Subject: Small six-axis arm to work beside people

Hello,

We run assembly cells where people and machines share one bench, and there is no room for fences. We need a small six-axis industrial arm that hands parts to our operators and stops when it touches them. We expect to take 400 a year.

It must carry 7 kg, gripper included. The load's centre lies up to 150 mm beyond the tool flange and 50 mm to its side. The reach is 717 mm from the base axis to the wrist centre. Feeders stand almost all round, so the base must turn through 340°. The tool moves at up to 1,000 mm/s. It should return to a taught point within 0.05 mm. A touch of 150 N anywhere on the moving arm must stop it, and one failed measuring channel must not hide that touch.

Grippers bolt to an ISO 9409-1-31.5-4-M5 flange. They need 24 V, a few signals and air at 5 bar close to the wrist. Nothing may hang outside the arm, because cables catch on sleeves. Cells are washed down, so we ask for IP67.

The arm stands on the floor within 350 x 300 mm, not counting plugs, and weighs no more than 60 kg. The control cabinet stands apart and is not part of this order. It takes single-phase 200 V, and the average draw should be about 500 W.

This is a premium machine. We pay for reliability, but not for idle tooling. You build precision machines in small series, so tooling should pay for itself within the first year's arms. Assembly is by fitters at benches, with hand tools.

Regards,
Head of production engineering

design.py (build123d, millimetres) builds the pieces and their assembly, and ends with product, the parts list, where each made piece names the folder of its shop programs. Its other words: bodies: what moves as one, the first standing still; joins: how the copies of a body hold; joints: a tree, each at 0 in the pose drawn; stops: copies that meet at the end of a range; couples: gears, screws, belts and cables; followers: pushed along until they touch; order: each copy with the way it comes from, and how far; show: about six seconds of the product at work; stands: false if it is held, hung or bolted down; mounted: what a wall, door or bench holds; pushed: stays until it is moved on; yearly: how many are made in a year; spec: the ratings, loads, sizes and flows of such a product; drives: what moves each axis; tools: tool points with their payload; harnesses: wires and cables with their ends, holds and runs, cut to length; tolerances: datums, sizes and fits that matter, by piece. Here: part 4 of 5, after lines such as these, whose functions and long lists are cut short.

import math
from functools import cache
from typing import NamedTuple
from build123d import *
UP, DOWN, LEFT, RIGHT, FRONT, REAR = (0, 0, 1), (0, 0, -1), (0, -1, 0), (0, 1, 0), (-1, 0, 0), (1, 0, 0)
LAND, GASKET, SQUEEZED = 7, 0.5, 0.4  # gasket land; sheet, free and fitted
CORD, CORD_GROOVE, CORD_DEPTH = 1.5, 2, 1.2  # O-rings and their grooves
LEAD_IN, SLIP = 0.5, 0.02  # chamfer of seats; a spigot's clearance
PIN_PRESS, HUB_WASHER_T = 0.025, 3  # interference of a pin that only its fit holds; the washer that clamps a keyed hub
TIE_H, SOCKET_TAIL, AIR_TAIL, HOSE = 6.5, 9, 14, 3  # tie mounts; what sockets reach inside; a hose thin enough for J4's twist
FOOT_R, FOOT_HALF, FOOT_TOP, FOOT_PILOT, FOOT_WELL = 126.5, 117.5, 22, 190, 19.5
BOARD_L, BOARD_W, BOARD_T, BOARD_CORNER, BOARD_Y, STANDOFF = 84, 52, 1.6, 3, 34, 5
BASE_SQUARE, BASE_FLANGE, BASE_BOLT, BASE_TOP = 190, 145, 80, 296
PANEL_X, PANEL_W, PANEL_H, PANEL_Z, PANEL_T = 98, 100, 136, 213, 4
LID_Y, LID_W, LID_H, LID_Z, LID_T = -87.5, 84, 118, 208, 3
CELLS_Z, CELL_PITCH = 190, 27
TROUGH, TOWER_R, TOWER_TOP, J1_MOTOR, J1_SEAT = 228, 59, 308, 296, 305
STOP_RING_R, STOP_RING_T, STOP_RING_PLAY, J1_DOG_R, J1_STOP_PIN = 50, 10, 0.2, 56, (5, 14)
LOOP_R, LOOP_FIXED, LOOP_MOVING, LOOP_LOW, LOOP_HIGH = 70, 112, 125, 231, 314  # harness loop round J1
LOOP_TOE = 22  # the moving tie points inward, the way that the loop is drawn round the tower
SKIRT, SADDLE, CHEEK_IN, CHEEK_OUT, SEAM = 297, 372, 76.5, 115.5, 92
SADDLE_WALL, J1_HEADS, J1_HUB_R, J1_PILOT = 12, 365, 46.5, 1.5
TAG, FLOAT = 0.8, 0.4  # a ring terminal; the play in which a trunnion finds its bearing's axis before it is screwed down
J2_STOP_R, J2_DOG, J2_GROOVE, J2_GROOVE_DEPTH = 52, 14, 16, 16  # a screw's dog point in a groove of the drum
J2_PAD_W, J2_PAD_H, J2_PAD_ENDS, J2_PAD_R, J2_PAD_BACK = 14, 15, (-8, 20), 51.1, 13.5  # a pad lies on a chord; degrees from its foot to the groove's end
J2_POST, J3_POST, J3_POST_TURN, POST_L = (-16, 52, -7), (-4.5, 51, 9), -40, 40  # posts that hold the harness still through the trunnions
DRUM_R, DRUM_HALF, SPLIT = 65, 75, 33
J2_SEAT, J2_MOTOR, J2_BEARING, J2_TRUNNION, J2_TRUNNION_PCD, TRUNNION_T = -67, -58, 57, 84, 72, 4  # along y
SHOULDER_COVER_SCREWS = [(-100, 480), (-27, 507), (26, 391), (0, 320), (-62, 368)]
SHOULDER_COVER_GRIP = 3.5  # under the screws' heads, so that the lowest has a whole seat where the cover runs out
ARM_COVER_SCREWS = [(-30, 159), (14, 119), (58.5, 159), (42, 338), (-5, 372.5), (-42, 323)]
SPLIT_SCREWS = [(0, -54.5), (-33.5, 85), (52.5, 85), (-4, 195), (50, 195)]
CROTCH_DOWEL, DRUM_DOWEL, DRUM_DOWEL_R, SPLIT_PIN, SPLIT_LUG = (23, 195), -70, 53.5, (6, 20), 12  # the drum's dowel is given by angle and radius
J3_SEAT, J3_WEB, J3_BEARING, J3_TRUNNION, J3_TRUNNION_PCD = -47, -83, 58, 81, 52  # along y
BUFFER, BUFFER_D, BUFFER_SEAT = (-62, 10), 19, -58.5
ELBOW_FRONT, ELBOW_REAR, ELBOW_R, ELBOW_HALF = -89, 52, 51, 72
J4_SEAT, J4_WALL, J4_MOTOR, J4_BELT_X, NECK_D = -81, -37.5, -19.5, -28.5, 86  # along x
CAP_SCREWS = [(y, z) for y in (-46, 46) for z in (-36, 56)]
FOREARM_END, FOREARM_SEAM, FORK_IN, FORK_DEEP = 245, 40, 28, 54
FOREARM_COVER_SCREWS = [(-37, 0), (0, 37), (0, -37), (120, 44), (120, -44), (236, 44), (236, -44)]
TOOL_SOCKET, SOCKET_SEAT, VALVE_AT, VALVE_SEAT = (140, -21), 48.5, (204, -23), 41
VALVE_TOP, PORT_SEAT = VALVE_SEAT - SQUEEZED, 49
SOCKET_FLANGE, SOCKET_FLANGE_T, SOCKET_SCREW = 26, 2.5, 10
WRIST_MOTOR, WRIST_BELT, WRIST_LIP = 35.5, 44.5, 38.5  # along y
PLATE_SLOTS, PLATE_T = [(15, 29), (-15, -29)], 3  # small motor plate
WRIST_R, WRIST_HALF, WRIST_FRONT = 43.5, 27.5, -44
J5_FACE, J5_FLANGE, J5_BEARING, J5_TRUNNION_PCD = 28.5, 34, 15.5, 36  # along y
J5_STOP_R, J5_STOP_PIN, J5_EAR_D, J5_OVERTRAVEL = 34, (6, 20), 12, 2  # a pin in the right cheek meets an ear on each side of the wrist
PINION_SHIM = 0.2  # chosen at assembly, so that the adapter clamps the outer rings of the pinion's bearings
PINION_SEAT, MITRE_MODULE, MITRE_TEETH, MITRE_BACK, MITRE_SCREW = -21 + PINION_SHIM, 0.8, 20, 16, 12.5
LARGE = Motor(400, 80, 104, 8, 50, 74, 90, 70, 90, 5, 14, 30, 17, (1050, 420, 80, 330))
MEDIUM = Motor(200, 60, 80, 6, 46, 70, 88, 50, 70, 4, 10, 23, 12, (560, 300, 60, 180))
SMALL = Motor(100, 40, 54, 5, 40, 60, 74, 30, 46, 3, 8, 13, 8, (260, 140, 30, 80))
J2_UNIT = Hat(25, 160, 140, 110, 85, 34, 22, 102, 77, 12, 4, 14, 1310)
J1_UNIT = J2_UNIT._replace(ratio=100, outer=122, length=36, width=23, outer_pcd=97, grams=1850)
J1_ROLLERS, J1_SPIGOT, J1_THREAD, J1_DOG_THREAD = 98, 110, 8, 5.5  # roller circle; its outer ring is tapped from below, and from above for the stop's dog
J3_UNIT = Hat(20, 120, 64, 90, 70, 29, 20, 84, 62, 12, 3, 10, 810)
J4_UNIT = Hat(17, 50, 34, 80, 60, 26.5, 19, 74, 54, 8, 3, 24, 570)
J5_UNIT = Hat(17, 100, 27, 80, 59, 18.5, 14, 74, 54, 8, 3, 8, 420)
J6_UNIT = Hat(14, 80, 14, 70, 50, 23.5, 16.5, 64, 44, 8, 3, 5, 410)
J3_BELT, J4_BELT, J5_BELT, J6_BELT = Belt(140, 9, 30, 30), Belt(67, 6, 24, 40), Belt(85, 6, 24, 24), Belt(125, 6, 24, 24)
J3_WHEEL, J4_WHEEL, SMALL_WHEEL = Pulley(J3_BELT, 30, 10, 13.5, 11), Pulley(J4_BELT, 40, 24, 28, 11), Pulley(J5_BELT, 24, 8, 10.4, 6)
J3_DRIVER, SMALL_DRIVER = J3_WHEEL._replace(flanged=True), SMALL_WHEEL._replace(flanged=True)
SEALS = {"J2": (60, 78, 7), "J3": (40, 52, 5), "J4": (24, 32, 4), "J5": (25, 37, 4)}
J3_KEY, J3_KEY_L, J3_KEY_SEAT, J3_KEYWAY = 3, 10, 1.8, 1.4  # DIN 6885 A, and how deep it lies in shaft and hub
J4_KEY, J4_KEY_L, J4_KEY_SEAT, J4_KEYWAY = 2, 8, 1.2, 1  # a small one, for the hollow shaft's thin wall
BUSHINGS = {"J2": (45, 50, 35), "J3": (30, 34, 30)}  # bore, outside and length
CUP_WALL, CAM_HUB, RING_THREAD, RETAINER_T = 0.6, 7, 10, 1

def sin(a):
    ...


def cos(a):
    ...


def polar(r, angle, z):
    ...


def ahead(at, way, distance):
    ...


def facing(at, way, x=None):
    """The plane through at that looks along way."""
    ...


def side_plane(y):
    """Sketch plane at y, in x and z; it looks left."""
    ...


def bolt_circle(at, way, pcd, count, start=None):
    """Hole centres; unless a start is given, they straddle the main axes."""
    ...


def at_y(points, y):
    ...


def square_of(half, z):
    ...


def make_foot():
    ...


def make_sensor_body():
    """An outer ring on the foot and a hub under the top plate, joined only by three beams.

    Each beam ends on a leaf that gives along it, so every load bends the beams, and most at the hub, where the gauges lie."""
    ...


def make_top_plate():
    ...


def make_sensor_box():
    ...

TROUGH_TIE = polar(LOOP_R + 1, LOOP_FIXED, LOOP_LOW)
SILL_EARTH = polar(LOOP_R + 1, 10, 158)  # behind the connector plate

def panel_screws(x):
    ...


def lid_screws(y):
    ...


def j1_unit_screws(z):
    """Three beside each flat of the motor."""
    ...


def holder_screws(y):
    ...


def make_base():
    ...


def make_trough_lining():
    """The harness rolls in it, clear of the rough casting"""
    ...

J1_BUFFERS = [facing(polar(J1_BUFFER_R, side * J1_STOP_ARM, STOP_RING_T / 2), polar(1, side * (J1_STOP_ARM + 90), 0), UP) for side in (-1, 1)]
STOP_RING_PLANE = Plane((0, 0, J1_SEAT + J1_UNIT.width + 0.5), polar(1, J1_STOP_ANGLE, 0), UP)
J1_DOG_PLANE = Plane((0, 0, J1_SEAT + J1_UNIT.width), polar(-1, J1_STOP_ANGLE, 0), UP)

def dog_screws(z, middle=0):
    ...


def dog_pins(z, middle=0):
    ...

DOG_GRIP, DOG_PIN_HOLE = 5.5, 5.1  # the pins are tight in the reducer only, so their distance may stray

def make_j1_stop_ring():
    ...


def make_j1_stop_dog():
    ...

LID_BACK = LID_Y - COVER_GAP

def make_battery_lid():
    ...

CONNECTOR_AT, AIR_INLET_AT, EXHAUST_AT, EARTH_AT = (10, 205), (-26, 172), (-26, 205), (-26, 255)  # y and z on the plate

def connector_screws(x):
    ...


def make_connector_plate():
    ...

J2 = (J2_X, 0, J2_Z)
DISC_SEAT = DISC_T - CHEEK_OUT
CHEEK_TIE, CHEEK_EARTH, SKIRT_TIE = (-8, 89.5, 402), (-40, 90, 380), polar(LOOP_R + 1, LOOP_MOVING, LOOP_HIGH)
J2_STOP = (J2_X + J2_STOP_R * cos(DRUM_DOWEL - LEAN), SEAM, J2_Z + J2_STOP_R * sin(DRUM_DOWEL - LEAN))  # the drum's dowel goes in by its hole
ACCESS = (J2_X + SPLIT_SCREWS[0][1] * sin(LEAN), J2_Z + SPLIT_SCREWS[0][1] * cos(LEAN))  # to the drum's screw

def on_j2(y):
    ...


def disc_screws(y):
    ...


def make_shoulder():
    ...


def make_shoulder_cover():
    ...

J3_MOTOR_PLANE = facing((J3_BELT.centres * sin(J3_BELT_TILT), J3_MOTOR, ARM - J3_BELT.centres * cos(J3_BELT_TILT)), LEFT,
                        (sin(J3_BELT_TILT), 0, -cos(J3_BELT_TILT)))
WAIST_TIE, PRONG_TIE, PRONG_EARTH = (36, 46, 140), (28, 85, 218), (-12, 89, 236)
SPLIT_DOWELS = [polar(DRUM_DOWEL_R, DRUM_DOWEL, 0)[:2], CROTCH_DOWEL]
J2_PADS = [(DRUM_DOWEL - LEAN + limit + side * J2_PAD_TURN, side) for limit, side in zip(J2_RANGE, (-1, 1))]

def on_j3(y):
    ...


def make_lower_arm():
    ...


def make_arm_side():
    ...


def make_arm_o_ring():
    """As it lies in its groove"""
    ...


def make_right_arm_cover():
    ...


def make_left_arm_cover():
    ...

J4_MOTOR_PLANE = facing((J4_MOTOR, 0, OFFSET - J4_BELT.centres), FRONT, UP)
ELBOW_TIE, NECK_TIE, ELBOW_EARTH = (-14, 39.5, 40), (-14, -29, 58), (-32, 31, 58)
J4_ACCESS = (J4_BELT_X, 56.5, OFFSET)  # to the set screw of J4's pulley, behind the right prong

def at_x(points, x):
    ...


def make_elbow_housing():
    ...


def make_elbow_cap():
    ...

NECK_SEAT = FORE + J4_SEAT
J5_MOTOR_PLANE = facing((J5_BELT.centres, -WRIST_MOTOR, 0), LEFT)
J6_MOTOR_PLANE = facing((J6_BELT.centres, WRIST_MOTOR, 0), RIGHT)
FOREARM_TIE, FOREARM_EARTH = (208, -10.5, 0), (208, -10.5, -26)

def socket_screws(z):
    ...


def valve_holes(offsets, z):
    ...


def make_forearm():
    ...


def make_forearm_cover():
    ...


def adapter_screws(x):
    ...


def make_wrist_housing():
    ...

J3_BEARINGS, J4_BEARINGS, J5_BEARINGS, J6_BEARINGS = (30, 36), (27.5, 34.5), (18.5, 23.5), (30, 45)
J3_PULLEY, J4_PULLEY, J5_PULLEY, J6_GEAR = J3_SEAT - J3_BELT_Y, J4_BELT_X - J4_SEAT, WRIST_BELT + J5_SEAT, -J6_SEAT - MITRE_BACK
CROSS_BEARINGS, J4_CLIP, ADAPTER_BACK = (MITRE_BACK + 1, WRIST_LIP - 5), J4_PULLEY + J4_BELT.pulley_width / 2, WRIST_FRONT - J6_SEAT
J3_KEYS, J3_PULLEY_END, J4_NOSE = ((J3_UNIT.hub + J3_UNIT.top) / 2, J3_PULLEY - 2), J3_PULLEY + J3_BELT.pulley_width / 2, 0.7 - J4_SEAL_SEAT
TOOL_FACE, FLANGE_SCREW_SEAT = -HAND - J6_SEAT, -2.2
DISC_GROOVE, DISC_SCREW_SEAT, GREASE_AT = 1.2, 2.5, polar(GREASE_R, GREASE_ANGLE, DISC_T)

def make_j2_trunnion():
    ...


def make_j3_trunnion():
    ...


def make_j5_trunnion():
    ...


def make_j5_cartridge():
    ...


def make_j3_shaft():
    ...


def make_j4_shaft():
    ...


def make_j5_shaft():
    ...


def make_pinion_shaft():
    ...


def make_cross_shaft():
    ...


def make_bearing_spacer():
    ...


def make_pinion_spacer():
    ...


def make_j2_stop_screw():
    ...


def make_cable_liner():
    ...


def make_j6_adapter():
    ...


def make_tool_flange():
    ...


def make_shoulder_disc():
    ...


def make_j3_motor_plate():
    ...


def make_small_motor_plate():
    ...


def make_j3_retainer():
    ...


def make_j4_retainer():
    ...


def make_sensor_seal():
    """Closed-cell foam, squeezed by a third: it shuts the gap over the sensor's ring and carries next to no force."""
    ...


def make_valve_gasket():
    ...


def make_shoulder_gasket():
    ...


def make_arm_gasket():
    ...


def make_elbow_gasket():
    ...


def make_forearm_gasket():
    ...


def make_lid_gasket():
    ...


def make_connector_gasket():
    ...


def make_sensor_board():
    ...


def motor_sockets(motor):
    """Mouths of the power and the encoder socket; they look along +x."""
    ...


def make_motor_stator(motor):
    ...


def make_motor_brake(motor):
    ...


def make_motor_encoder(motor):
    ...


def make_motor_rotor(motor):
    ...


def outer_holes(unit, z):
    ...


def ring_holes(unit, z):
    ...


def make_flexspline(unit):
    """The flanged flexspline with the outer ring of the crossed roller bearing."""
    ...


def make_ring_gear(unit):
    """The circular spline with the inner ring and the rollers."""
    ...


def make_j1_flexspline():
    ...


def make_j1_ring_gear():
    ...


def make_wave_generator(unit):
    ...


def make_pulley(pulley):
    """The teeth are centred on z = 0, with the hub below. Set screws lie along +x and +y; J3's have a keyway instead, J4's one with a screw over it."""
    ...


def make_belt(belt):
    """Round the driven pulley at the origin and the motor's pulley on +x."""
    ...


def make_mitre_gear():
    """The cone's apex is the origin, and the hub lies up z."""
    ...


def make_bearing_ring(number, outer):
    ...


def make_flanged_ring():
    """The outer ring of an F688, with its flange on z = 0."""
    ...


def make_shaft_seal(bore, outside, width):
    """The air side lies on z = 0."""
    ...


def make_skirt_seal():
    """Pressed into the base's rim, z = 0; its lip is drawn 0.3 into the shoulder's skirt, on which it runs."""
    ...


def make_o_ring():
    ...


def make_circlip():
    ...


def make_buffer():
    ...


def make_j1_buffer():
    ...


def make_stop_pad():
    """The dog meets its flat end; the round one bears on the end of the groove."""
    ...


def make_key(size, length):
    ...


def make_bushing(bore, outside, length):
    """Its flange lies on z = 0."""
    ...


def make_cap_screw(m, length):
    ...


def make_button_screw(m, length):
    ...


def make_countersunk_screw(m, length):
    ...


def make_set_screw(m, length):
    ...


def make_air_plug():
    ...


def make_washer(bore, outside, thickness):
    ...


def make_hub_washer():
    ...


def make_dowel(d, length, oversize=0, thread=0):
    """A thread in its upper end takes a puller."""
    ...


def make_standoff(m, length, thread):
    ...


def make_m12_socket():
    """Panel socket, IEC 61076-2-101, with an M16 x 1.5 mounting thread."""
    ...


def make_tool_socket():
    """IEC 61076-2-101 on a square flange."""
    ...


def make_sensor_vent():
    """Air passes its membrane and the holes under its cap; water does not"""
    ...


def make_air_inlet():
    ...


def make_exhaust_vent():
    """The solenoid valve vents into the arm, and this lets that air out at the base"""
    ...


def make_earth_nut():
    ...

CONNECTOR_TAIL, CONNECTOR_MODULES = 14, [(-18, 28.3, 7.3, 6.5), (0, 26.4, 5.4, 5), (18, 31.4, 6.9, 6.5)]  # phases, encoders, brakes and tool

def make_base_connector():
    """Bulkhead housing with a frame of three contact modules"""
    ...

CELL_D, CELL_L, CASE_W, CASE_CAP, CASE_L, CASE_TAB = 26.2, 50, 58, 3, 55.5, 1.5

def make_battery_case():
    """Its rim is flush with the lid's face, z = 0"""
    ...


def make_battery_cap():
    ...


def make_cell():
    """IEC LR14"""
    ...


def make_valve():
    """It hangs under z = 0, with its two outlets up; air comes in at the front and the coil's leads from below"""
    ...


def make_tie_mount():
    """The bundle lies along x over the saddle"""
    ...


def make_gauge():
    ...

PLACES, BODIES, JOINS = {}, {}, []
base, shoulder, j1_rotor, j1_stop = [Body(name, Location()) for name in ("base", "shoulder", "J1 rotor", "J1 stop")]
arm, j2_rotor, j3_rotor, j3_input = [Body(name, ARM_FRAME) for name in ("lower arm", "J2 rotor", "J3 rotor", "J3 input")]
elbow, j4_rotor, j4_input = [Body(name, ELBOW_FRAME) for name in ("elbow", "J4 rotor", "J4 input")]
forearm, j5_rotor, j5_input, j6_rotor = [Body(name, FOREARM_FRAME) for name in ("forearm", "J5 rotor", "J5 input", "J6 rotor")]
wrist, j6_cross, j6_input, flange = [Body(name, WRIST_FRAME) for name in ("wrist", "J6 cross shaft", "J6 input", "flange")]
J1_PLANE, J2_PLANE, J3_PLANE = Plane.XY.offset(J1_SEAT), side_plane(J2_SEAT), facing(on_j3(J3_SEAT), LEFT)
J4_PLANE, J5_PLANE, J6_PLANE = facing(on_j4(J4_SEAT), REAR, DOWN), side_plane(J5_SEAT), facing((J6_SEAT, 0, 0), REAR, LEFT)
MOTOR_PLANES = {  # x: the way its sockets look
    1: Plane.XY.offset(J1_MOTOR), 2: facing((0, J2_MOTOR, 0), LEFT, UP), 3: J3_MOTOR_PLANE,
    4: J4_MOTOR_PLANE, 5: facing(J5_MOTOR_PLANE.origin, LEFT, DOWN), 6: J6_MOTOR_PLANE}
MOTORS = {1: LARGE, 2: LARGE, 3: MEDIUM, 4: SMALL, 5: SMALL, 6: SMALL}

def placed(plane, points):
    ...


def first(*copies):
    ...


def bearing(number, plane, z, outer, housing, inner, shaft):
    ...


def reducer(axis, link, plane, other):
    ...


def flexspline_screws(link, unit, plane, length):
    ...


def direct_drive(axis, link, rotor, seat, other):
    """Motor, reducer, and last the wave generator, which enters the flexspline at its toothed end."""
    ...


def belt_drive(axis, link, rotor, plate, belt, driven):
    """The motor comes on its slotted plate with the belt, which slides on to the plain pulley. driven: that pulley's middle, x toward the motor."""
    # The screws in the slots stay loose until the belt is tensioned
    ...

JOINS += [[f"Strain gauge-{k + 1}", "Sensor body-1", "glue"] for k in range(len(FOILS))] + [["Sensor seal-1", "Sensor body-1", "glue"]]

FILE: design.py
BASE_STEPS = [
    *base.group("base", UP, 20,
                first(base.add("Base")),
                *base.tie_mount(TROUGH_TIE, UP, polar(1, LOOP_FIXED + 90, 0)),
                base.put("Trough lining", UP, 120),
                base.stand("Earth screw", [ahead(SILL_EARTH, UP, TAG)], UP, 180),
                *direct_drive(1, base, j1_rotor, J1_PLANE, shoulder),
                base.stand("Screw M4x16", j1_unit_screws(J1_MOTOR), DOWN, 200),
                base.put("J1 stop dog", UP, 30, J1_DOG_PLANE),
                base.stand("J1 stop pin", placed(J1_DOG_PLANE, dog_pins(0.5 - J1_DOG_THREAD)), UP, pressed="J1 flexspline-1"),
                base.screws(4, 10, placed(J1_DOG_PLANE, dog_screws(DOG_GRIP)), UP)),
    base.screws(10, 35, square_of(BASE_BOLT, BASE_FLANGE - 1), UP),
    base.put("Skirt seal", UP, 80, Plane.XY.offset(BASE_TOP), pressed="Base-1"),
    *j1_stop.group("stop ring", UP, 30,
                   first(j1_stop.add("J1 stop ring", STOP_RING_PLANE)),
                   *[j1_stop.put("J1 buffer", seat.z_dir, 20, seat) for seat in (Plane(STOP_RING_PLANE.location * flank.location) for flank in J1_BUFFERS)]),
    *shoulder.group("shoulder", UP, 80,
                    first(shoulder.add("Shoulder")),
                    *shoulder.tie_mount(SKIRT_TIE, DOWN, polar(1, LOOP_MOVING + 90 + LOOP_TOE, 0)),
                    *shoulder.tie_mount(CHEEK_TIE, RIGHT, UP)),
    shoulder.screws(4, 30, ring_holes(J1_UNIT, J1_HEADS), UP)]

J3_INPUT = Plane(J3_PLANE.origin, J3_MOTOR_PLANE.x_dir, LEFT)
DISC_PLANE = facing(on_j2(DISC_SEAT), LEFT)
ARM_STEPS = [
    {"group": "lower arm", "steps": [
        first(arm.add("Lower arm")),
        *direct_drive(2, arm, j2_rotor, J2_PLANE, shoulder),
        flexspline_screws(arm, J2_UNIT, J2_PLANE, 30),
        *arm.group("J3 input", RIGHT, 150,
                   first(j3_input.add("J3 shaft", J3_INPUT)),
                   *[arm.step(bearing("6900", J3_PLANE, z, arm, "Lower arm-1", j3_input, "J3 shaft-1"), LEFT, 40) for z in J3_BEARINGS],
                   arm.put("J3 retainer", RIGHT, 30, J3_PLANE.offset(J3_UNIT.length)),
                   j3_input.key(J3_INPUT, J3_KEYS[0]),
                   j3_input.put("J3 wave generator", RIGHT, 30, J3_INPUT),
                   *j3_input.end_screw(J3_INPUT, J3_UNIT.hub, RIGHT),
                   j3_input.key(J3_INPUT, J3_KEYS[1])),
        *j3_input.pulley(J3_WHEEL, J3_INPUT, J3_PULLEY),
        *belt_drive(3, arm, j3_rotor, J3_MOTOR_PLANE, J3_BELT, J3_INPUT.offset(J3_PULLEY)),
        arm.put("Arm O-ring", RIGHT, 20, side_plane(SPLIT - CORD_DEPTH / 2))]},
    {"put": ["@lower arm"], "path": [[0, 30, 0], arm.way((0, 0, 200))]},
    shoulder.screws(4, 12, bolt_circle(on_j2(DISC_SEAT + 4.2), LEFT, J2_UNIT.ring_pcd, J2_UNIT.count, 0), LEFT),
    *shoulder.group("disc", LEFT, 20,
                    first(shoulder.add("Shoulder disc", DISC_PLANE)),
                    shoulder.put("O-ring", RIGHT, 10, DISC_PLANE.offset(DISC_GROOVE + 1))),
    shoulder.stand("Bonded seal M4", disc_screws(DISC_SEAT - DISC_SCREW_SEAT), LEFT),
    shoulder.screws(4, 10, disc_screws(DISC_SEAT - DISC_SCREW_SEAT - 1), LEFT),
    shoulder.stand("Grease plug", placed(DISC_PLANE, [GREASE_AT]), LEFT)]

CROSS_PLANE, PINION_PLANE = facing((0, 0, 0), RIGHT), facing((0, 0, 0), FRONT, LEFT)

WRIST_STEPS = [
    first(wrist.add("Wrist housing")),
    wrist.put("Pinion shim", FRONT, 40, facing((PINION_SEAT, 0, 0), FRONT)),
    *wrist.group("J6 unit", FRONT, 60,
                 first(j6_input.add("Pinion shaft", J6_PLANE)),
                 wrist.step(bearing("686", J6_PLANE, J6_BEARINGS[0], wrist, None, j6_input, "Pinion shaft-1"), FRONT, 40),
                 wrist.put("Pinion spacer", REAR, 40, J6_PLANE),
                 wrist.step(bearing("686", J6_PLANE, J6_BEARINGS[1], wrist, None, j6_input, "Pinion shaft-1"), REAR, 40),
                 wrist.put("J6 adapter", FRONT, 30, J6_PLANE),
                 j6_input.put("J6 wave generator", FRONT, 20, J6_PLANE),
                 j6_input.set_screw(J6_PLANE, J6_UNIT.hub + CAM_HUB / 2, J6_UNIT.bore),
                 wrist.step(reducer(6, flange, J6_PLANE, wrist), FRONT, 30),
                 wrist.screws(3, 10, placed(J6_PLANE, ring_holes(J6_UNIT, ADAPTER_BACK)), REAR, "Countersunk screw")),
    wrist.screws(3, 12, adapter_screws(WRIST_FRONT + 7.5), REAR),
    {"put": j6_input.add("Mitre gear", PINION_PLANE), "path": [wrist.way((10.5, 0, 0)), [0, -60, 0]]},
    {**j6_input.set_screw(PINION_PLANE, MITRE_SCREW, 5), "travel": 50},
    flange.put("Tool flange", FRONT, 40, J6_PLANE),
    flange.stand("Flange screw", placed(J6_PLANE, outer_holes(J6_UNIT, FLANGE_SCREW_SEAT)), FRONT),
    wrist.step(reducer(5, wrist, J5_PLANE, forearm), LEFT, 40),
    flexspline_screws(wrist, J5_UNIT, J5_PLANE, 20),
    wrist.step(bearing("6805", CROSS_PLANE, J5_BEARING, wrist, "Wrist housing-1", forearm, "J5 trunnion-1"), RIGHT, 30),
    wrist.put("J5 seal", RIGHT, 30, side_plane(WRIST_HALF - LEAD_IN), pressed="Wrist housing-1")]

NECK_PLANE, VALVE_PLANE = facing((NECK_SEAT, 0, 0), REAR), Plane((*VALVE_AT, VALVE_TOP))
FOREARM_STEPS = [
    first(forearm.add("Forearm")),
    {"group": "wrist", "steps": WRIST_STEPS},
    {"put": ["@wrist"], "path": [[0, 0.75, 0], forearm.way((-120, 0, 0))]},  # into the fork, and then left on to its face
    *forearm.group("J5 input", LEFT, 50,
                   first(forearm.add("J5 cartridge", side_plane(0))),
                   forearm.step(bearing("F688", J5_PLANE, J5_BEARINGS[0], forearm, "J5 cartridge-1", j5_input, "J5 shaft-1"), RIGHT, 20),
                   forearm.step(bearing("F688", CROSS_PLANE, -WRIST_LIP, forearm, "J5 cartridge-1", j5_input, "J5 shaft-1"), LEFT, 20),
                   j5_input.put("J5 shaft", RIGHT, 30, J5_PLANE),
                   j5_input.put("J5 wave generator", RIGHT, 20, J5_PLANE),
                   j5_input.set_screw(J5_PLANE, J5_UNIT.hub + CAM_HUB / 2, J5_UNIT.bore),
                   *j5_input.pulley(SMALL_WHEEL, J5_PLANE, J5_PULLEY)),
    forearm.screws(3, 16, bolt_circle((0, -J5_FLANGE - PLATE_T, 0), LEFT, J5_UNIT.ring_pcd, J5_UNIT.count, 0), LEFT),
    *forearm.group("cross shaft", RIGHT, 50,
                   first(forearm.add("J5 trunnion", CROSS_PLANE)),
                   forearm.step(bearing("688", CROSS_PLANE, CROSS_BEARINGS[1], forearm, "J5 trunnion-1", j6_cross, "Cross shaft-1"), LEFT, 30),
                   j6_cross.put("Bearing spacer", LEFT, 30, CROSS_PLANE),
                   forearm.step(bearing("688", CROSS_PLANE, CROSS_BEARINGS[0], forearm, "J5 trunnion-1", j6_cross, "Cross shaft-1"), LEFT, 30),
                   j6_cross.put("Cross shaft", LEFT, 40, CROSS_PLANE),
                   j6_cross.put("Mitre gear", LEFT, 20, CROSS_PLANE),
                   j6_cross.set_screw(CROSS_PLANE, MITRE_SCREW, 5),
                   *j6_cross.pulley(SMALL_WHEEL, CROSS_PLANE, WRIST_BELT)),
    forearm.screws(3, 8, bolt_circle((0, J5_FLANGE + PLATE_T, 0), RIGHT, J5_TRUNNION_PCD, 4), RIGHT),
    forearm.stand("J5 stop pin", [(J5_STOP_R, FOREARM_SEAM - J5_STOP_PIN[1], 0)], RIGHT, pressed="Forearm-1"),
    *belt_drive(5, forearm, j5_rotor, J5_MOTOR_PLANE, J5_BELT, J5_PLANE.offset(J5_PULLEY)),
    *belt_drive(6, forearm, j6_rotor, J6_MOTOR_PLANE, J6_BELT, CROSS_PLANE.offset(WRIST_BELT)),
    *forearm.group("valve", LEFT, 40,
                   first(forearm.add("Valve", VALVE_PLANE)),
                   forearm.put("Valve gasket", UP, 10, VALVE_PLANE.offset((SQUEEZED - GASKET) / 2))),
    forearm.screws(3, 12, valve_holes((-18, 18), 47.5), UP),
    forearm.stand("Air plug", valve_holes((-6, 6), PORT_SEAT), UP),
    forearm.stand("Tool socket", [(*TOOL_SOCKET, SOCKET_SEAT)], UP),
    forearm.stand("Socket screw", socket_screws(SOCKET_SEAT + SOCKET_FLANGE_T), UP),
    *forearm.tie_mount(FOREARM_TIE, RIGHT, REAR),
    forearm.put("Cable liner", REAR, 30, NECK_PLANE, pressed="Forearm-1"),
    forearm.put("J4 seal", REAR, 80, NECK_PLANE.offset(-SEALS["J4"][2] - LEAD_IN), pressed="Forearm-1"),
    forearm.step(reducer(4, forearm, NECK_PLANE, elbow), REAR, 80),
    flexspline_screws(forearm, J4_UNIT, NECK_PLANE, 25)]

J4_INPUT = Plane(J4_PLANE.origin, RIGHT, REAR)  # its key looks at the access hole
ELBOW_STEPS = [
    first(elbow.add("Elbow housing")),
    *elbow.group("J4 input", FRONT, 90,
                 first(j4_input.add("J4 shaft", J4_INPUT)),
                 *[elbow.step(bearing("6805", J4_PLANE, z, elbow, "Elbow housing-1", j4_input, "J4 shaft-1"), REAR, 40) for z in J4_BEARINGS],
                 elbow.put("J4 retainer", FRONT, 30, J4_PLANE.offset(J4_UNIT.length)),
                 j4_input.put("J4 wave generator", FRONT, 20, J4_INPUT),
                 j4_input.set_screw(J4_INPUT, J4_UNIT.hub + CAM_HUB / 2, J4_UNIT.bore),
                 j4_input.key(J4_INPUT, J4_PULLEY - 1, "J4 key", J4_UNIT.bore / 2 - J4_KEY_SEAT)),
    *elbow.group("forearm", FRONT, 90, *FOREARM_STEPS),
    elbow.screws(3, 25, placed(J4_PLANE, ring_holes(J4_UNIT, J4_WALL - J4_SEAT)), REAR),
    j4_input.put(J4_WHEEL.name, REAR, 120, J4_INPUT.offset(J4_PULLEY)),
    {**j4_input.set_screw(J4_INPUT, J4_PULLEY, J4_UNIT.bore, J4_KEY_SEAT - J4_KEY), "travel": 60},  # on the key
    elbow.screws(6, 8, [J4_ACCESS], RIGHT, "Set screw"),  # with thread sealant
    j4_input.put("Circlip", REAR, 100, J4_PLANE.offset(J4_CLIP)),
    *belt_drive(4, elbow, j4_rotor, J4_MOTOR_PLANE, J4_BELT, J4_PLANE.offset(J4_PULLEY)),
    *elbow.tie_mount(ELBOW_TIE, REAR, UP),
    *elbow.tie_mount(NECK_TIE, REAR, RIGHT),
    elbow.step(reducer(3, elbow, side_plane(J3_SEAT), arm), LEFT, 50),
    flexspline_screws(elbow, J3_UNIT, side_plane(J3_SEAT), 25),
    elbow.stand("Buffer", at_y([BUFFER], BUFFER_SEAT), LEFT),
    elbow.step(bearing("6808", CROSS_PLANE, J3_BEARING, elbow, "Elbow housing-1", arm, "J3 trunnion-1"), RIGHT, 30),
    elbow.put("J3 seal", RIGHT, 20, side_plane(ELBOW_HALF - LEAD_IN), pressed="Elbow housing-1")]

CLOSING_STEPS = [
    *arm.group("elbow", RIGHT, 200, *ELBOW_STEPS),
    arm.screws(3, 12, bolt_circle(on_j3(J3_WEB), LEFT, J3_UNIT.ring_pcd, J3_UNIT.count, 0), LEFT),
    {"group": "arm side", "steps": [
        first(arm.add("Arm side")),
        arm.step(bearing("6812", CROSS_PLANE, J2_BEARING, arm, "Arm side-1", shoulder, "J2 trunnion-1"), RIGHT, 50),
        arm.put("J2 seal", RIGHT, 40, side_plane(DRUM_HALF - LEAD_IN), pressed="Arm side-1"),
        arm.put("J2 stop pad", RIGHT, 40, *[facing((J2_PAD_R * cos(turn), DRUM_HALF - J2_GROOVE_DEPTH, J2_PAD_R * sin(turn)), RIGHT,
                                                   (-side * sin(turn), 0, side * cos(turn))) for turn, side in J2_PADS]),
        *arm.tie_mount(WAIST_TIE, RIGHT, UP),
        *arm.tie_mount(PRONG_TIE, RIGHT, UP)]},
    {"put": ["@arm side"], "path": [[0, 0.8, 0], arm.way((200 * cos(30), 0, 200 * sin(30)))]},  # clear of the O-ring, and then left on to it
    arm.stand("Pull dowel", at_y(SPLIT_DOWELS, SPLIT + SPLIT_LUG - SPLIT_PIN[1]), RIGHT, pressed="Lower arm-1"),
    arm.stand("Bonded seal M5", at_y(SPLIT_SCREWS[:3], SPLIT + SPLIT_LUG), RIGHT),
    arm.screws(5, 20, at_y(SPLIT_SCREWS[:3], SPLIT + SPLIT_LUG + 1) + at_y(SPLIT_SCREWS[3:], SPLIT + SPLIT_LUG), RIGHT),
    shoulder.screws(12, 8, at_y([ACCESS], 85), RIGHT, "Set screw"),
    shoulder.put("J2 trunnion", RIGHT, 50, facing(J2, RIGHT)),
    shoulder.screws(4, 12, bolt_circle(on_j2(J2_TRUNNION + TRUNNION_T), RIGHT, J2_TRUNNION_PCD, 6), RIGHT),
    shoulder.stand("J2 stop screw", [ahead(J2_STOP, LEFT, SEAM)], RIGHT),
    shoulder.stand("J2 bushing", [on_j2(J2_TRUNNION + TRUNNION_T)], RIGHT, pressed="J2 trunnion-1"),
    arm.put("J3 trunnion", RIGHT, 50, facing(on_j3(0), RIGHT)),
    arm.screws(4, 12, bolt_circle(on_j3(J3_TRUNNION + TRUNNION_T), RIGHT, J3_TRUNNION_PCD, 4), RIGHT),
    arm.stand("J3 bushing", [on_j3(J3_TRUNNION + TRUNNION_T)], RIGHT, pressed="J3 trunnion-1"),
    *arm.harness_post(J2_POST, REAR),
    *elbow.harness_post(J3_POST, (cos(J3_POST_TURN), 0, sin(J3_POST_TURN)))]
JOINS += [["Trough lining-1", "Base-1", "glue"], *[[f"J2 stop pad-{k}", "Arm side-1", "glue"] for k in (1, 2)]]

EARTHS = {shoulder: (CHEEK_EARTH, RIGHT), arm: (PRONG_EARTH, RIGHT), elbow: (ELBOW_EARTH, REAR), forearm: (FOREARM_EARTH, RIGHT)}
PANEL_IN, PANEL_OUT, CELLS_PLANE = PANEL_X + SQUEEZED, PANEL_X + SQUEEZED + PANEL_T, facing((0, LID_Y, CELLS_Z), LEFT)
COVER_STEPS = [
    *[link.stand("Earth screw", [ahead(spot, way, TAG)], way) for link, (spot, way) in EARTHS.items()],
    base.put("Connector gasket", REAR, 80, facing((PANEL_IN - (SQUEEZED + GASKET) / 2, 0, PANEL_Z), REAR)),
    *base.group("connector plate", REAR, 100,
                first(base.add("Connector plate")),
                base.stand("Base connector", [(PANEL_OUT, *CONNECTOR_AT)], REAR),
                base.screws(4, 8, connector_screws(PANEL_OUT + 4), REAR),
                base.stand("Air inlet", [(PANEL_OUT, *AIR_INLET_AT)], REAR),
                base.stand("Earth screw", [(PANEL_IN - TAG, *EARTH_AT)], FRONT),
                base.stand("Earth nut", [(PANEL_OUT, *EARTH_AT)], REAR),
                base.stand("Exhaust vent", [(PANEL_OUT, *EXHAUST_AT)], REAR)),
    base.screws(4, 10, panel_screws(PANEL_OUT), REAR),
    base.put("Battery case", LEFT, 100, CELLS_PLANE),
    base.screws(3, 6, holder_screws(LID_Y - CASE_TAB), LEFT),
    base.put("Cell", LEFT, 100, *[facing(spot, way) for spot, way in zip(placed(CELLS_PLANE, square_of(CELL_PITCH / 2, -CASE_CAP - CELL_L / 2)),
                                                                        (LEFT, RIGHT, RIGHT, LEFT))]),
    base.put("Battery cap", LEFT, 40, CELLS_PLANE),
    *base.cover("Battery lid", "Lid gasket", facing((0, LID_Y, LID_Z), LEFT), LEFT, 4, 8, lid_screws(LID_BACK - LID_T)),
    *shoulder.cover("Shoulder cover", "Shoulder gasket", side_plane(SEAM), RIGHT, 4, 10, at_y(SHOULDER_COVER_SCREWS, SEAM + SHOULDER_COVER_GRIP)),
    *arm.cover("Right arm cover", "Arm gasket", side_plane(SEAM), RIGHT, 4, 12, at_y(ARM_COVER_SCREWS, SEAM + 5.5)),
    *arm.cover("Left arm cover", "Arm gasket", side_plane(-SEAM), LEFT, 4, 12, at_y(ARM_COVER_SCREWS, -SEAM - 5.5)),
    *elbow.cover("Elbow cap", "Elbow gasket", facing((ELBOW_REAR, 0, 0), REAR), REAR, 4, 12, at_x(CAP_SCREWS, ELBOW_REAR + 5.5)),
    *forearm.cover("Forearm cover", "Forearm gasket", side_plane(FOREARM_SEAM), RIGHT, 3, 10, at_y(FOREARM_COVER_SCREWS, FOREARM_SEAM + 4.5)),
    *forearm.cover("Forearm cover", "Forearm gasket", side_plane(-FOREARM_SEAM), LEFT, 3, 10, at_y(FOREARM_COVER_SCREWS, -FOREARM_SEAM - 4.5),
                   facing((0, 0, 0), DOWN))]


if __name__ == "__main__":
    assembly = Compound(children=[
        *[at * make_foot() for at in PLACES["Foot"]],  # Foot
        *[at * make_cap_screw(10, FOOT_TOP) for at in PLACES["Floor bolt"]],  # Floor bolt
        *[at * make_standoff(3, STANDOFF, 4) for at in PLACES["Standoff"]],  # Standoff
        *[at * make_sensor_board() for at in PLACES["Sensor board"]],  # Sensor board
        *[at * make_sensor_body() for at in PLACES["Sensor body"]],  # Sensor body
        *[at * make_gauge() for at in PLACES["Strain gauge"]],  # Strain gauge
        *[at * make_sensor_box() for at in PLACES["Sensor box"]],  # Sensor box
        *[at * make_m12_socket() for at in PLACES["Sensor socket"]],  # Sensor socket
        *[at * make_sensor_vent() for at in PLACES["Sensor vent"]],  # Sensor vent
        *[at * make_sensor_seal() for at in PLACES["Sensor seal"]],  # Sensor seal
        *[at * make_top_plate() for at in PLACES["Top plate"]],  # Top plate
        *[at * make_dowel(5, 16) for at in PLACES["Dowel 5x16"]],  # Dowel 5x16
        *[at * make_dowel(8, 20) for at in PLACES["Dowel 8x20"]],  # Dowel 8x20
        *[at * make_base() for at in PLACES["Base"]],  # Base
        *[at * make_motor_stator(LARGE) for at in PLACES["Motor 400 W stator"]],  # Motor 400 W stator
        *[at * make_motor_brake(LARGE) for at in PLACES["Motor 400 W brake"]],  # Motor 400 W brake
        *[at * make_motor_encoder(LARGE) for at in PLACES["Motor 400 W encoder"]],  # Motor 400 W encoder
        *[at * make_motor_rotor(LARGE) for at in PLACES["Motor 400 W rotor"]],  # Motor 400 W rotor
        *[at * make_wave_generator(J1_UNIT) for at in PLACES["J1 wave generator"]],  # J1 wave generator
        *[at * make_washer(6.4, 18, 1.6) for at in PLACES["Cam washer"]],  # Cam washer
        *[at * make_j1_flexspline() for at in PLACES["J1 flexspline"]],  # J1 flexspline
        *[at * make_j1_ring_gear() for at in PLACES["J1 ring gear"]],  # J1 ring gear
        *[at * make_j1_stop_ring() for at in PLACES["J1 stop ring"]],  # J1 stop ring
        *[at * make_j1_buffer() for at in PLACES["J1 buffer"]],  # J1 buffer
        *[at * make_j1_stop_dog() for at in PLACES["J1 stop dog"]],  # J1 stop dog
        *[at * make_tie_mount() for at in PLACES["Tie mount"]],  # Tie mount
        *[at * make_trough_lining() for at in PLACES["Trough lining"]],  # Trough lining
        *[at * make_skirt_seal() for at in PLACES["Skirt seal"]],  # Skirt seal
        *[at * make_shoulder() for at in PLACES["Shoulder"]],  # Shoulder
        *[at * make_dowel(*J1_STOP_PIN, PIN_PRESS) for at in PLACES["J1 stop pin"]],  # J1 stop pin
        *[at * make_lower_arm() for at in PLACES["Lower arm"]],  # Lower arm
        *[at * make_wave_generator(J2_UNIT) for at in PLACES["J2 wave generator"]],  # J2 wave generator
        *[at * make_flexspline(J2_UNIT) for at in PLACES["J2 flexspline"]],  # J2 flexspline
        *[at * make_ring_gear(J2_UNIT) for at in PLACES["J2 ring gear"]],  # J2 ring gear
        *[at * make_j3_shaft() for at in PLACES["J3 shaft"]],  # J3 shaft
        *[at * make_bearing_ring("6900", True) for at in PLACES["Bearing 6900 outer ring"]],  # Bearing 6900 outer ring
        *[at * make_bearing_ring("6900", False) for at in PLACES["Bearing 6900 inner ring"]],  # Bearing 6900 inner ring
        *[at * make_j3_retainer() for at in PLACES["J3 retainer"]],  # J3 retainer
        *[at * make_key(J3_KEY, J3_KEY_L) for at in PLACES["Key"]],  # Key
        *[at * make_wave_generator(J3_UNIT) for at in PLACES["J3 wave generator"]],  # J3 wave generator
        *[at * make_hub_washer() for at in PLACES["Hub washer"]],  # Hub washer
        *[at * make_pulley(J3_WHEEL) for at in PLACES["Pulley 30T"]],  # Pulley 30T
        *[at * make_pulley(J3_DRIVER) for at in PLACES["Pulley 30T flanged"]],  # Pulley 30T flanged
        *[at * make_motor_stator(MEDIUM) for at in PLACES["Motor 200 W stator"]],  # Motor 200 W stator
        *[at * make_motor_brake(MEDIUM) for at in PLACES["Motor 200 W brake"]],  # Motor 200 W brake
        *[at * make_motor_encoder(MEDIUM) for at in PLACES["Motor 200 W encoder"]],  # Motor 200 W encoder
        *[at * make_motor_rotor(MEDIUM) for at in PLACES["Motor 200 W rotor"]],  # Motor 200 W rotor
        *[at * make_j3_motor_plate() for at in PLACES["J3 motor plate"]],  # J3 motor plate
        *[at * make_washer(4.3, 9, 0.8) for at in PLACES["Washer M4"]],  # Washer M4
        *[at * make_belt(J3_BELT) for at in PLACES["J3 belt"]],  # J3 belt
        *[at * make_arm_o_ring() for at in PLACES["Arm O-ring"]],  # Arm O-ring
        *[at * make_shoulder_disc() for at in PLACES["Shoulder disc"]],  # Shoulder disc
        *[at * make_o_ring() for at in PLACES["O-ring"]],  # O-ring
        *[at * make_washer(4.5, 7, 1) for at in PLACES["Bonded seal M4"]],  # Bonded seal M4
        *[at * make_button_screw(6, 6) for at in PLACES["Grease plug"]],  # Grease plug
        *[at * make_wrist_housing() for at in PLACES["Wrist housing"]],  # Wrist housing
        *[at * make_washer(10.8, 12.9, PINION_SHIM) for at in PLACES["Pinion shim"]],  # Pinion shim
        *[at * make_pinion_spacer() for at in PLACES["Pinion spacer"]],  # Pinion spacer
        *[at * make_pinion_shaft() for at in PLACES["Pinion shaft"]],  # Pinion shaft
        *[at * make_bearing_ring("686", True) for at in PLACES["Bearing 686 outer ring"]],  # Bearing 686 outer ring
        *[at * make_bearing_ring("686", False) for at in PLACES["Bearing 686 inner ring"]],  # Bearing 686 inner ring
        *[at * make_j6_adapter() for at in PLACES["J6 adapter"]],  # J6 adapter
        *[at * make_wave_generator(J6_UNIT) for at in PLACES["J6 wave generator"]],  # J6 wave generator
        *[at * make_flexspline(J6_UNIT) for at in PLACES["J6 flexspline"]],  # J6 flexspline
        *[at * make_ring_gear(J6_UNIT) for at in PLACES["J6 ring gear"]],  # J6 ring gear
        *[at * make_mitre_gear() for at in PLACES["Mitre gear"]],  # Mitre gear
        *[at * make_tool_flange() for at in PLACES["Tool flange"]],  # Tool flange
        *[at * make_button_screw(3, 8) for at in PLACES["Flange screw"]],  # Flange screw
        *[at * make_flexspline(J5_UNIT) for at in PLACES["J5 flexspline"]],  # J5 flexspline
        *[at * make_ring_gear(J5_UNIT) for at in PLACES["J5 ring gear"]],  # J5 ring gear
        *[at * make_bearing_ring("6805", True) for at in PLACES["Bearing 6805 outer ring"]],  # Bearing 6805 outer ring
        *[at * make_bearing_ring("6805", False) for at in PLACES["Bearing 6805 inner ring"]],  # Bearing 6805 inner ring
        *[at * make_shaft_seal(*SEALS["J5"]) for at in PLACES["J5 seal"]],  # J5 seal
        *[at * make_forearm() for at in PLACES["Forearm"]],  # Forearm
        *[at * make_j5_cartridge() for at in PLACES["J5 cartridge"]],  # J5 cartridge
        *[at * make_flanged_ring() for at in PLACES["Bearing F688 outer ring"]],  # Bearing F688 outer ring
        *[at * make_bearing_ring("688", False) for at in PLACES["Bearing F688 inner ring"]],  # Bearing F688 inner ring
        *[at * make_bearing_ring("688", True) for at in PLACES["Bearing 688 outer ring"]],  # Bearing 688 outer ring
        *[at * make_bearing_ring("688", False) for at in PLACES["Bearing 688 inner ring"]],  # Bearing 688 inner ring
        *[at * make_j5_shaft() for at in PLACES["J5 shaft"]],  # J5 shaft
        *[at * make_wave_generator(J5_UNIT) for at in PLACES["J5 wave generator"]],  # J5 wave generator
        *[at * make_pulley(SMALL_WHEEL) for at in PLACES["Pulley 24T"]],  # Pulley 24T
        *[at * make_pulley(SMALL_DRIVER) for at in PLACES["Pulley 24T flanged"]],  # Pulley 24T flanged
        *[at * make_j5_trunnion() for at in PLACES["J5 trunnion"]],  # J5 trunnion
        *[at * make_bearing_spacer() for at in PLACES["Bearing spacer"]],  # Bearing spacer
        *[at * make_cross_shaft() for at in PLACES["Cross shaft"]],  # Cross shaft
        *[at * make_dowel(*J5_STOP_PIN, PIN_PRESS, 4) for at in PLACES["J5 stop pin"]],  # J5 stop pin
        *[at * make_motor_stator(SMALL) for at in PLACES["Motor 100 W stator"]],  # Motor 100 W stator
        *[at * make_motor_brake(SMALL) for at in PLACES["Motor 100 W brake"]],  # Motor 100 W brake
        *[at * make_motor_encoder(SMALL) for at in PLACES["Motor 100 W encoder"]],  # Motor 100 W encoder
        *[at * make_motor_rotor(SMALL) for at in PLACES["Motor 100 W rotor"]],  # Motor 100 W rotor
        *[at * make_small_motor_plate() for at in PLACES["Small motor plate"]],  # Small motor plate
        *[at * make_belt(J5_BELT) for at in PLACES["J5 belt"]],  # J5 belt
        *[at * make_belt(J6_BELT) for at in PLACES["J6 belt"]],  # J6 belt
        *[at * make_valve() for at in PLACES["Valve"]],  # Valve
        *[at * make_valve_gasket() for at in PLACES["Valve gasket"]],  # Valve gasket
        *[at * make_air_plug() for at in PLACES["Air plug"]],  # Air plug
        *[at * make_tool_socket() for at in PLACES["Tool socket"]],  # Tool socket
        *[at * make_cap_screw(3, 8) for at in PLACES["Socket screw"]],  # Socket screw
        *[at * make_cable_liner() for at in PLACES["Cable liner"]],  # Cable liner
        *[at * make_shaft_seal(*SEALS["J4"]) for at in PLACES["J4 seal"]],  # J4 seal
        *[at * make_flexspline(J4_UNIT) for at in PLACES["J4 flexspline"]],  # J4 flexspline
        *[at * make_ring_gear(J4_UNIT) for at in PLACES["J4 ring gear"]],  # J4 ring gear
        *[at * make_belt(J4_BELT) for at in PLACES["J4 belt"]],  # J4 belt
        *[at * make_elbow_housing() for at in PLACES["Elbow housing"]],  # Elbow housing
        *[at * make_j4_shaft() for at in PLACES["J4 shaft"]],  # J4 shaft
        *[at * make_j4_retainer() for at in PLACES["J4 retainer"]],  # J4 retainer
        *[at * make_wave_generator(J4_UNIT) for at in PLACES["J4 wave generator"]],  # J4 wave generator
        *[at * make_pulley(J4_WHEEL) for at in PLACES["Pulley 40T"]],  # Pulley 40T
        *[at * make_key(J4_KEY, J4_KEY_L) for at in PLACES["J4 key"]],  # J4 key
        *[at * make_circlip() for at in PLACES["Circlip"]],  # Circlip
        *[at * make_flexspline(J3_UNIT) for at in PLACES["J3 flexspline"]],  # J3 flexspline
        *[at * make_ring_gear(J3_UNIT) for at in PLACES["J3 ring gear"]],  # J3 ring gear
        *[at * make_buffer() for at in PLACES["Buffer"]],  # Buffer
        *[at * make_bearing_ring("6808", True) for at in PLACES["Bearing 6808 outer ring"]],  # Bearing 6808 outer ring
        *[at * make_bearing_ring("6808", False) for at in PLACES["Bearing 6808 inner ring"]],  # Bearing 6808 inner ring
        *[at * make_shaft_seal(*SEALS["J3"]) for at in PLACES["J3 seal"]],  # J3 seal
        *[at * make_arm_side() for at in PLACES["Arm side"]],  # Arm side
        *[at * make_bearing_ring("6812", True) for at in PLACES["Bearing 6812 outer ring"]],  # Bearing 6812 outer ring
        *[at * make_bearing_ring("6812", False) for at in PLACES["Bearing 6812 inner ring"]],  # Bearing 6812 inner ring
        *[at * make_shaft_seal(*SEALS["J2"]) for at in PLACES["J2 seal"]],  # J2 seal
        *[at * make_stop_pad() for at in PLACES["J2 stop pad"]],  # J2 stop pad
        *[at * make_dowel(*SPLIT_PIN, PIN_PRESS, 4) for at in PLACES["Pull dowel"]],  # Pull dowel
        *[at * make_washer(5.7, 9, 1) for at in PLACES["Bonded seal M5"]],  # Bonded seal M5
        *[at * make_j2_stop_screw() for at in PLACES["J2 stop screw"]],  # J2 stop screw
        *[at * make_j2_trunnion() for at in PLACES["J2 trunnion"]],  # J2 trunnion
        *[at * make_bushing(*BUSHINGS["J2"]) for at in PLACES["J2 bushing"]],  # J2 bushing
        *[at * make_j3_trunnion() for at in PLACES["J3 trunnion"]],  # J3 trunnion
        *[at * make_bushing(*BUSHINGS["J3"]) for at in PLACES["J3 bushing"]],  # J3 bushing
        *[at * make_standoff(4, POST_L, 8) for at in PLACES["Harness post"]],  # Harness post
        *[at * make_cap_screw(4, 10) for at in PLACES["Earth screw"]],  # Earth screw
        *[at * make_connector_gasket() for at in PLACES["Connector gasket"]],  # Connector gasket
        *[at * make_connector_plate() for at in PLACES["Connector plate"]],  # Connector plate
        *[at * make_base_connector() for at in PLACES["Base connector"]],  # Base connector
        *[at * make_air_inlet() for at in PLACES["Air inlet"]],  # Air inlet
        *[at * make_earth_nut() for at in PLACES["Earth nut"]],  # Earth nut
        *[at * make_exhaust_vent() for at in PLACES["Exhaust vent"]],  # Exhaust vent
        *[at * make_battery_case() for at in PLACES["Battery case"]],  # Battery case
        *[at * make_cell() for at in PLACES["Cell"]],  # Cell
        *[at * make_battery_cap() for at in PLACES["Battery cap"]],  # Battery cap
        *[at * make_lid_gasket() for at in PLACES["Lid gasket"]],  # Lid gasket
        *[at * make_battery_lid() for at in PLACES["Battery lid"]],  # Battery lid
        *[at * make_shoulder_gasket() for at in PLACES["Shoulder gasket"]],  # Shoulder gasket
        *[at * make_shoulder_cover() for at in PLACES["Shoulder cover"]],  # Shoulder cover
        *[at * make_arm_gasket() for at in PLACES["Arm gasket"]],  # Arm gasket
        *[at * make_right_arm_cover() for at in PLACES["Right arm cover"]],  # Right arm cover
        *[at * make_left_arm_cover() for at in PLACES["Left arm cover"]],  # Left arm cover
        *[at * make_elbow_gasket() for at in PLACES["Elbow gasket"]],  # Elbow gasket
        *[at * make_elbow_cap() for at in PLACES["Elbow cap"]],  # Elbow cap
        *[at * make_forearm_gasket() for at in PLACES["Forearm gasket"]],  # Forearm gasket
        *[at * make_forearm_cover() for at in PLACES["Forearm cover"]],  # Forearm cover
        *[at * make_button_screw(4, 8) for at in PLACES["Button screw M4x8"]],  # Button screw M4x8
        *[at * make_countersunk_screw(3, 10) for at in PLACES["Countersunk screw M3x10"]],  # Countersunk screw M3x10
        *[at * make_countersunk_screw(4, 10) for at in PLACES["Countersunk screw M4x10"]],  # Countersunk screw M4x10
        *[at * make_cap_screw(3, 5) for at in PLACES["Screw M3x5"]],  # Screw M3x5
        *[at * make_cap_screw(3, 6) for at in PLACES["Screw M3x6"]],  # Screw M3x6
        *[at * make_cap_screw(3, 8) for at in PLACES["Screw M3x8"]],  # Screw M3x8
        *[at * make_cap_screw(3, 10) for at in PLACES["Screw M3x10"]],  # Screw M3x10
        *[at * make_cap_screw(3, 12) for at in PLACES["Screw M3x12"]],  # Screw M3x12
        *[at * make_cap_screw(3, 16) for at in PLACES["Screw M3x16"]],  # Screw M3x16
        *[at * make_cap_screw(3, 20) for at in PLACES["Screw M3x20"]],  # Screw M3x20
        *[at * make_cap_screw(3, 25) for at in PLACES["Screw M3x25"]],  # Screw M3x25
        *[at * make_cap_screw(4, 8) for at in PLACES["Screw M4x8"]],  # Screw M4x8
        *[at * make_cap_screw(4, 10) for at in PLACES["Screw M4x10"]],  # Screw M4x10
        *[at * make_cap_screw(4, 12) for at in PLACES["Screw M4x12"]],  # Screw M4x12
        *[at * make_cap_screw(4, 16) for at in PLACES["Screw M4x16"]],  # Screw M4x16
        *[at * make_cap_screw(4, 30) for at in PLACES["Screw M4x30"]],  # Screw M4x30
        *[at * make_cap_screw(4, 50) for at in PLACES["Screw M4x50"]],  # Screw M4x50
        *[at * make_cap_screw(5, 16) for at in PLACES["Screw M5x16"]],  # Screw M5x16
        *[at * make_cap_screw(5, 20) for at in PLACES["Screw M5x20"]],  # Screw M5x20
        *[at * make_cap_screw(6, 12) for at in PLACES["Screw M6x12"]],  # Screw M6x12
        *[at * make_cap_screw(6, 20) for at in PLACES["Screw M6x20"]],  # Screw M6x20
        *[at * make_cap_screw(10, 35) for at in PLACES["Screw M10x35"]],  # Screw M10x35

        *[at * make_set_screw(3, 4) for at in PLACES["Set screw M3x4"]],  # Set screw M3x4
        *[at * make_set_screw(6, 8) for at in PLACES["Set screw M6x8"]],  # Set screw M6x8
        *[at * make_set_screw(12, 8) for at in PLACES["Set screw M12x8"]],  # Set screw M12x8
    ])


# ================================================================ wiring
# Every rail but the backup comes from the cabinet, which also holds their fuses, the amplifiers, the brake relay and the stop circuit:
#   motor phases, 200 V, one amplifier an axis: 2.6 A (J1, J2), 1.5 A (J3), 0.9 A (J4 to J6), by the connector's power module
#   brakes, 24 V, 0.3 A each, a pair an axis from the control module; the stop circuit drops them together with the amplifiers
#   encoders, 5 V, 0.1 A each, with RS-485 on a screened twisted pair, from the encoder module
#   encoder backup, 6 V, under 1 mA, a pair an axis from the four cells in the base, by the fuse in their box
#   tool, 24 V, 0.7 A, six inputs and two outputs, and the valve's coil: by the control module
#   force sensor, 12 V, 0.1 A a channel, with an RS-485 pair: by the two sockets on the pedestal; each board makes 2.5 V for its six bridges
#   earth, from the connector's frame: to the stud on its plate, and from one splice by a wire of its own to the base's and each link's screw and to each motor
# Air, 5 bar, runs from the base's inlet to the valve, which switches it between two M5 ports on top of the forearm.
# The harnesses part at plug pairs behind the shoulder's cover, the right arm cover and the elbow's cap. No crimp holds two wires.
# Over J1, J2 and J3 they wear braid, and bend in a loop round the axis: at J2 and J3 it lies under the cover, and ends on a post of the next link,
# so the stretch through the trunnion turns with that link and is not twisted. Through J4's liner they lie loose and greased, and each twists by itself.
ROTORS = {1: j1_rotor, 2: j2_rotor, 3: j3_rotor, 4: j4_rotor, 5: j5_rotor, 6: j6_rotor}
CARRIERS = {1: base, 2: arm, 3: arm, 4: elbow, 5: forearm, 6: forearm}
PHASES = {LARGE: ("AWG22", 2.6), MEDIUM: ("AWG24", 1.5), SMALL: ("AWG26", 0.9)}
J1_LOOP = [(150, 236), (185, 235), (215, 235), (242, 236), (264, 248), (273, 274), (264, 300), (242, 312), (215, 311), (185, 306), (155, 302)]  # angle and height
J2_LOOP = [(38, -15), (22, 24), (-10, 35), (-33, 17)]  # x and z from the axis
J3_LOOP = [(40, -80), (30, -53), (0, -53), (-26, -45), (-33, -12), (-22, 12)]
TOOL_NETS = ["TOOL_24V", "TOOL_0V", *(f"RI{k}" for k in range(1, 7)), "RO7", "RO8"]
POWER_WAYS = {2: ["arm power", "J2 power"], 3: ["arm power"], 4: ["hand power"], 5: ["hand power", "wrist power"], 6: ["hand power", "wrist power"]}
SIGNAL_WAYS = {axis: ["arm signals", *[stop.replace("power", "signals") for stop in way[1:]]] for axis, way in POWER_WAYS.items()}
PAIRS = {  # harnesses on either side, the link that carries them, and the way outward: plug and place of each pair
    ("Base", "Arm", shoulder, UP): {"arm power": ("Micro-Fit 2x8", (-22, 86, 358)), "hand power": ("Micro-Fit 2x9", (9, 86, 358)),
                                    "arm signals": ("DF11 2x15", (-16, 101, 360)), "arm tool": ("DF11 2x6", (10, 101, 360)),
                                    "arm air": ("fitting", (23, 99, 360))},
    ("Arm", "J2 leads", arm, DOWN): {"J2 power": ("Micro-Fit 2x3", (4, 56, 146)), "J2 signals": ("DF11 2x3", (-10, 56, 146))},
    ("Arm", "Wrist", elbow, LEFT): {"wrist power": ("Micro-Fit 2x7", (-3, 5, 59)), "wrist signals": ("DF11 2x12", (-3, 5, 73)),
                                    "wrist air": ("fitting", (17, 5, 64))}}


def copy_on(body, start):
    return next(copy for copy in body.copies if copy.startswith(start))


def motor_part(axis, part):
    return copy_on(ROTORS[axis], "Motor").replace("rotor", part)


def end(body, on, by, at, out, row, **more):
    return {"on": on, "by": by, "at": body.at(at), "out": body.way(out), "row": body.way(row), **more}


def motor_ends(axis):
    plane = MOTOR_PLANES[axis]
    return {f"{kind}{axis}": end(CARRIERS[axis], motor_part(axis, "encoder"), plug, mouth, plane.x_dir, plane.y_dir, keyed="marked with the axis")
            for kind, plug, mouth in zip("pe", ("Micro-Fit 2x3", "DF11 2x3"), placed(plane, motor_sockets(MOTORS[axis])))}


def tie(number, bundle):
    mount = Plane(PLACES["Tie mount"][number - 1])
    return {"tie": f"Tie mount-{number}", "at": base.at(mount.offset(TIE_H + bundle / 2).origin), "along": base.way(mount.x_dir)}


def led(body, *points):
    return [body.at(p) for p in points]


def circuits():
    """The ends that each group of wires passes, from the base outward, and its wires: net, size, colour, amps. A screened pair has no size."""
    yield ["earth", "splice"], [("PE", "AWG16", "green-yellow", 0)]
    for axis, motor in MOTORS.items():
        power, signals, (size, amps) = [*POWER_WAYS.get(axis, []), f"p{axis}"], [*SIGNAL_WAYS.get(axis, []), f"e{axis}"], PHASES[motor]
        yield ["power", *power], [(f"J{axis}_{phase}", size, colour, amps) for phase, colour in zip("UVW", ("red", "white", "black"))]
        yield ["splice", *power], [("PE", size, "green-yellow", 0)]
        yield ["control", *power], [("BRAKE_24V", "AWG26", "yellow", 0.3), ("BRAKE_0V", "AWG26", "blue", 0.3)]
        yield ["encoders", *signals], [(f"J{axis}_5V", "AWG28", "red", 0.1), (f"J{axis}_0V", "AWG28", "black", 0.1)]
        yield ["encoders", *signals], [(f"J{axis}_SD_P", None, "white", 0.03), (f"J{axis}_SD_N", None, "blue", 0.03)]
        yield ["cells", *signals], [("BACKUP_6V", "AWG28", "orange", 0.001), ("BACKUP_0V", "AWG28", "brown", 0.001)]
    for link, way in zip((base, *EARTHS), ([], [], ["arm power"], ["arm power"], ["arm power", "wrist power"])):
        yield ["splice", *way, link.name + " earth"], [("PE", "AWG20", "green-yellow", 0)]
    tool = ["control", "arm tool", "wrist signals"]
    yield [*tool, "socket"], [(net, "AWG26", "grey", 0.7 if k < 2 else 0.1) for k, net in enumerate(TOOL_NETS)]
    yield [*tool, "coil"], [(net, "AWG26", "violet", 0.03) for net in ("RO1", "VALVE_0V")]


def harness(name, after, ends, holds, runs):
    """It takes its halves of the pairs, and each stretch of a circuit between two of its ends. A plug's pins are filled in turn."""
    for (inner, outer, link, outward), pairs in PAIRS.items():
        for pair, (plug, at) in pairs.items() if name in (inner, outer) else ():
            other, out = (outer, -Vector(outward)) if name == inner else (inner, outward)
            ends[pair] = {"body": link.name, "by": plug, "at": link.at(at), "out": link.way(out), "row": link.way(REAR), "mates": f"{other}.{pair}"}
    air, wires, used = ["air", "arm air", "wrist air", "valve"], [], {}
    cables = [{"kind": "PU hose 3x2", "d": HOSE, "from": a, "to": b} for a, b in zip(air, air[1:]) if a in ends and b in ends]
    for way, cores in circuits():
        pins = [{stop: used.get(stop, 0) + k + 1 for stop in way} for k in range(len(cores))]
        used.update(pins[-1], splice=0)
        for a, b in [(a, b) for a, b in zip(way, way[1:]) if a in ends and b in ends]:
            if cores[0][1]:
                wires += [[net, f"{a}.{pin[a]}", f"{b}.{pin[b]}", f"{size} PTFE flex 600 V {colour}", amps] for (net, size, colour, amps), pin in zip(cores, pins)]
            else:
                cables.append({"kind": "2x0.05 screened twisted-pair robot cable", "d": 1.5, "from": a, "to": b,
                               "cores": [[net, str(pin[a]), str(pin[b]), colour, amps] for (net, _, colour, amps), pin in zip(cores, pins)]})
    return {"name": name, "after": after, "ends": ends, "holds": holds, "runs": runs, "wires": wires, "cables": cables}


def braided(*via):
    return {"via": via, "cover": "braid"}


def on_post(link, foot, turn, bundle):
    """A tie round the bundle and a post, inside the trunnion."""
    beside = ahead(ahead(foot, RIGHT, 13), (cos(turn), 0, sin(turn)), 4.5 + bundle / 2)
    return {"tie": copy_on(link, "Harness post"), "at": link.at(beside), "along": RIGHT}


def earth_end(link, out):
    spot, way = EARTHS[link]
    return {link.name + " earth": end(link, copy_on(link, "Earth screw"), "ring M4", spot, out, way)}


def to_motor(hold, axis, power, encoder, *points):
    return [[hold, length, *led(CARRIERS[axis], *points), f"{kind}{axis}"] for kind, length in zip("pe", (power, encoder))]


def frame_terminal(z):
    """The connector's frame has an earth terminal at each end."""
    return end(base, "Base connector-1", "ferrule", (PANEL_OUT - CONNECTOR_TAIL, CONNECTOR_AT[0], CONNECTOR_AT[1] + z), FRONT, RIGHT)


BASE_EARTH = {"name": "Base earth", "after": "Air inlet-1",
              "ends": {"frame": frame_terminal(26), "stud": end(base, f"Earth screw-{len(EARTHS) + 2}", "ring M4", (PANEL_IN, *EARTH_AT), DOWN, FRONT)},
              "runs": [["frame", 60, "stud"]], "wires": [["PE", "frame.1", "stud.1", "AWG20 PTFE green-yellow", 0]]}
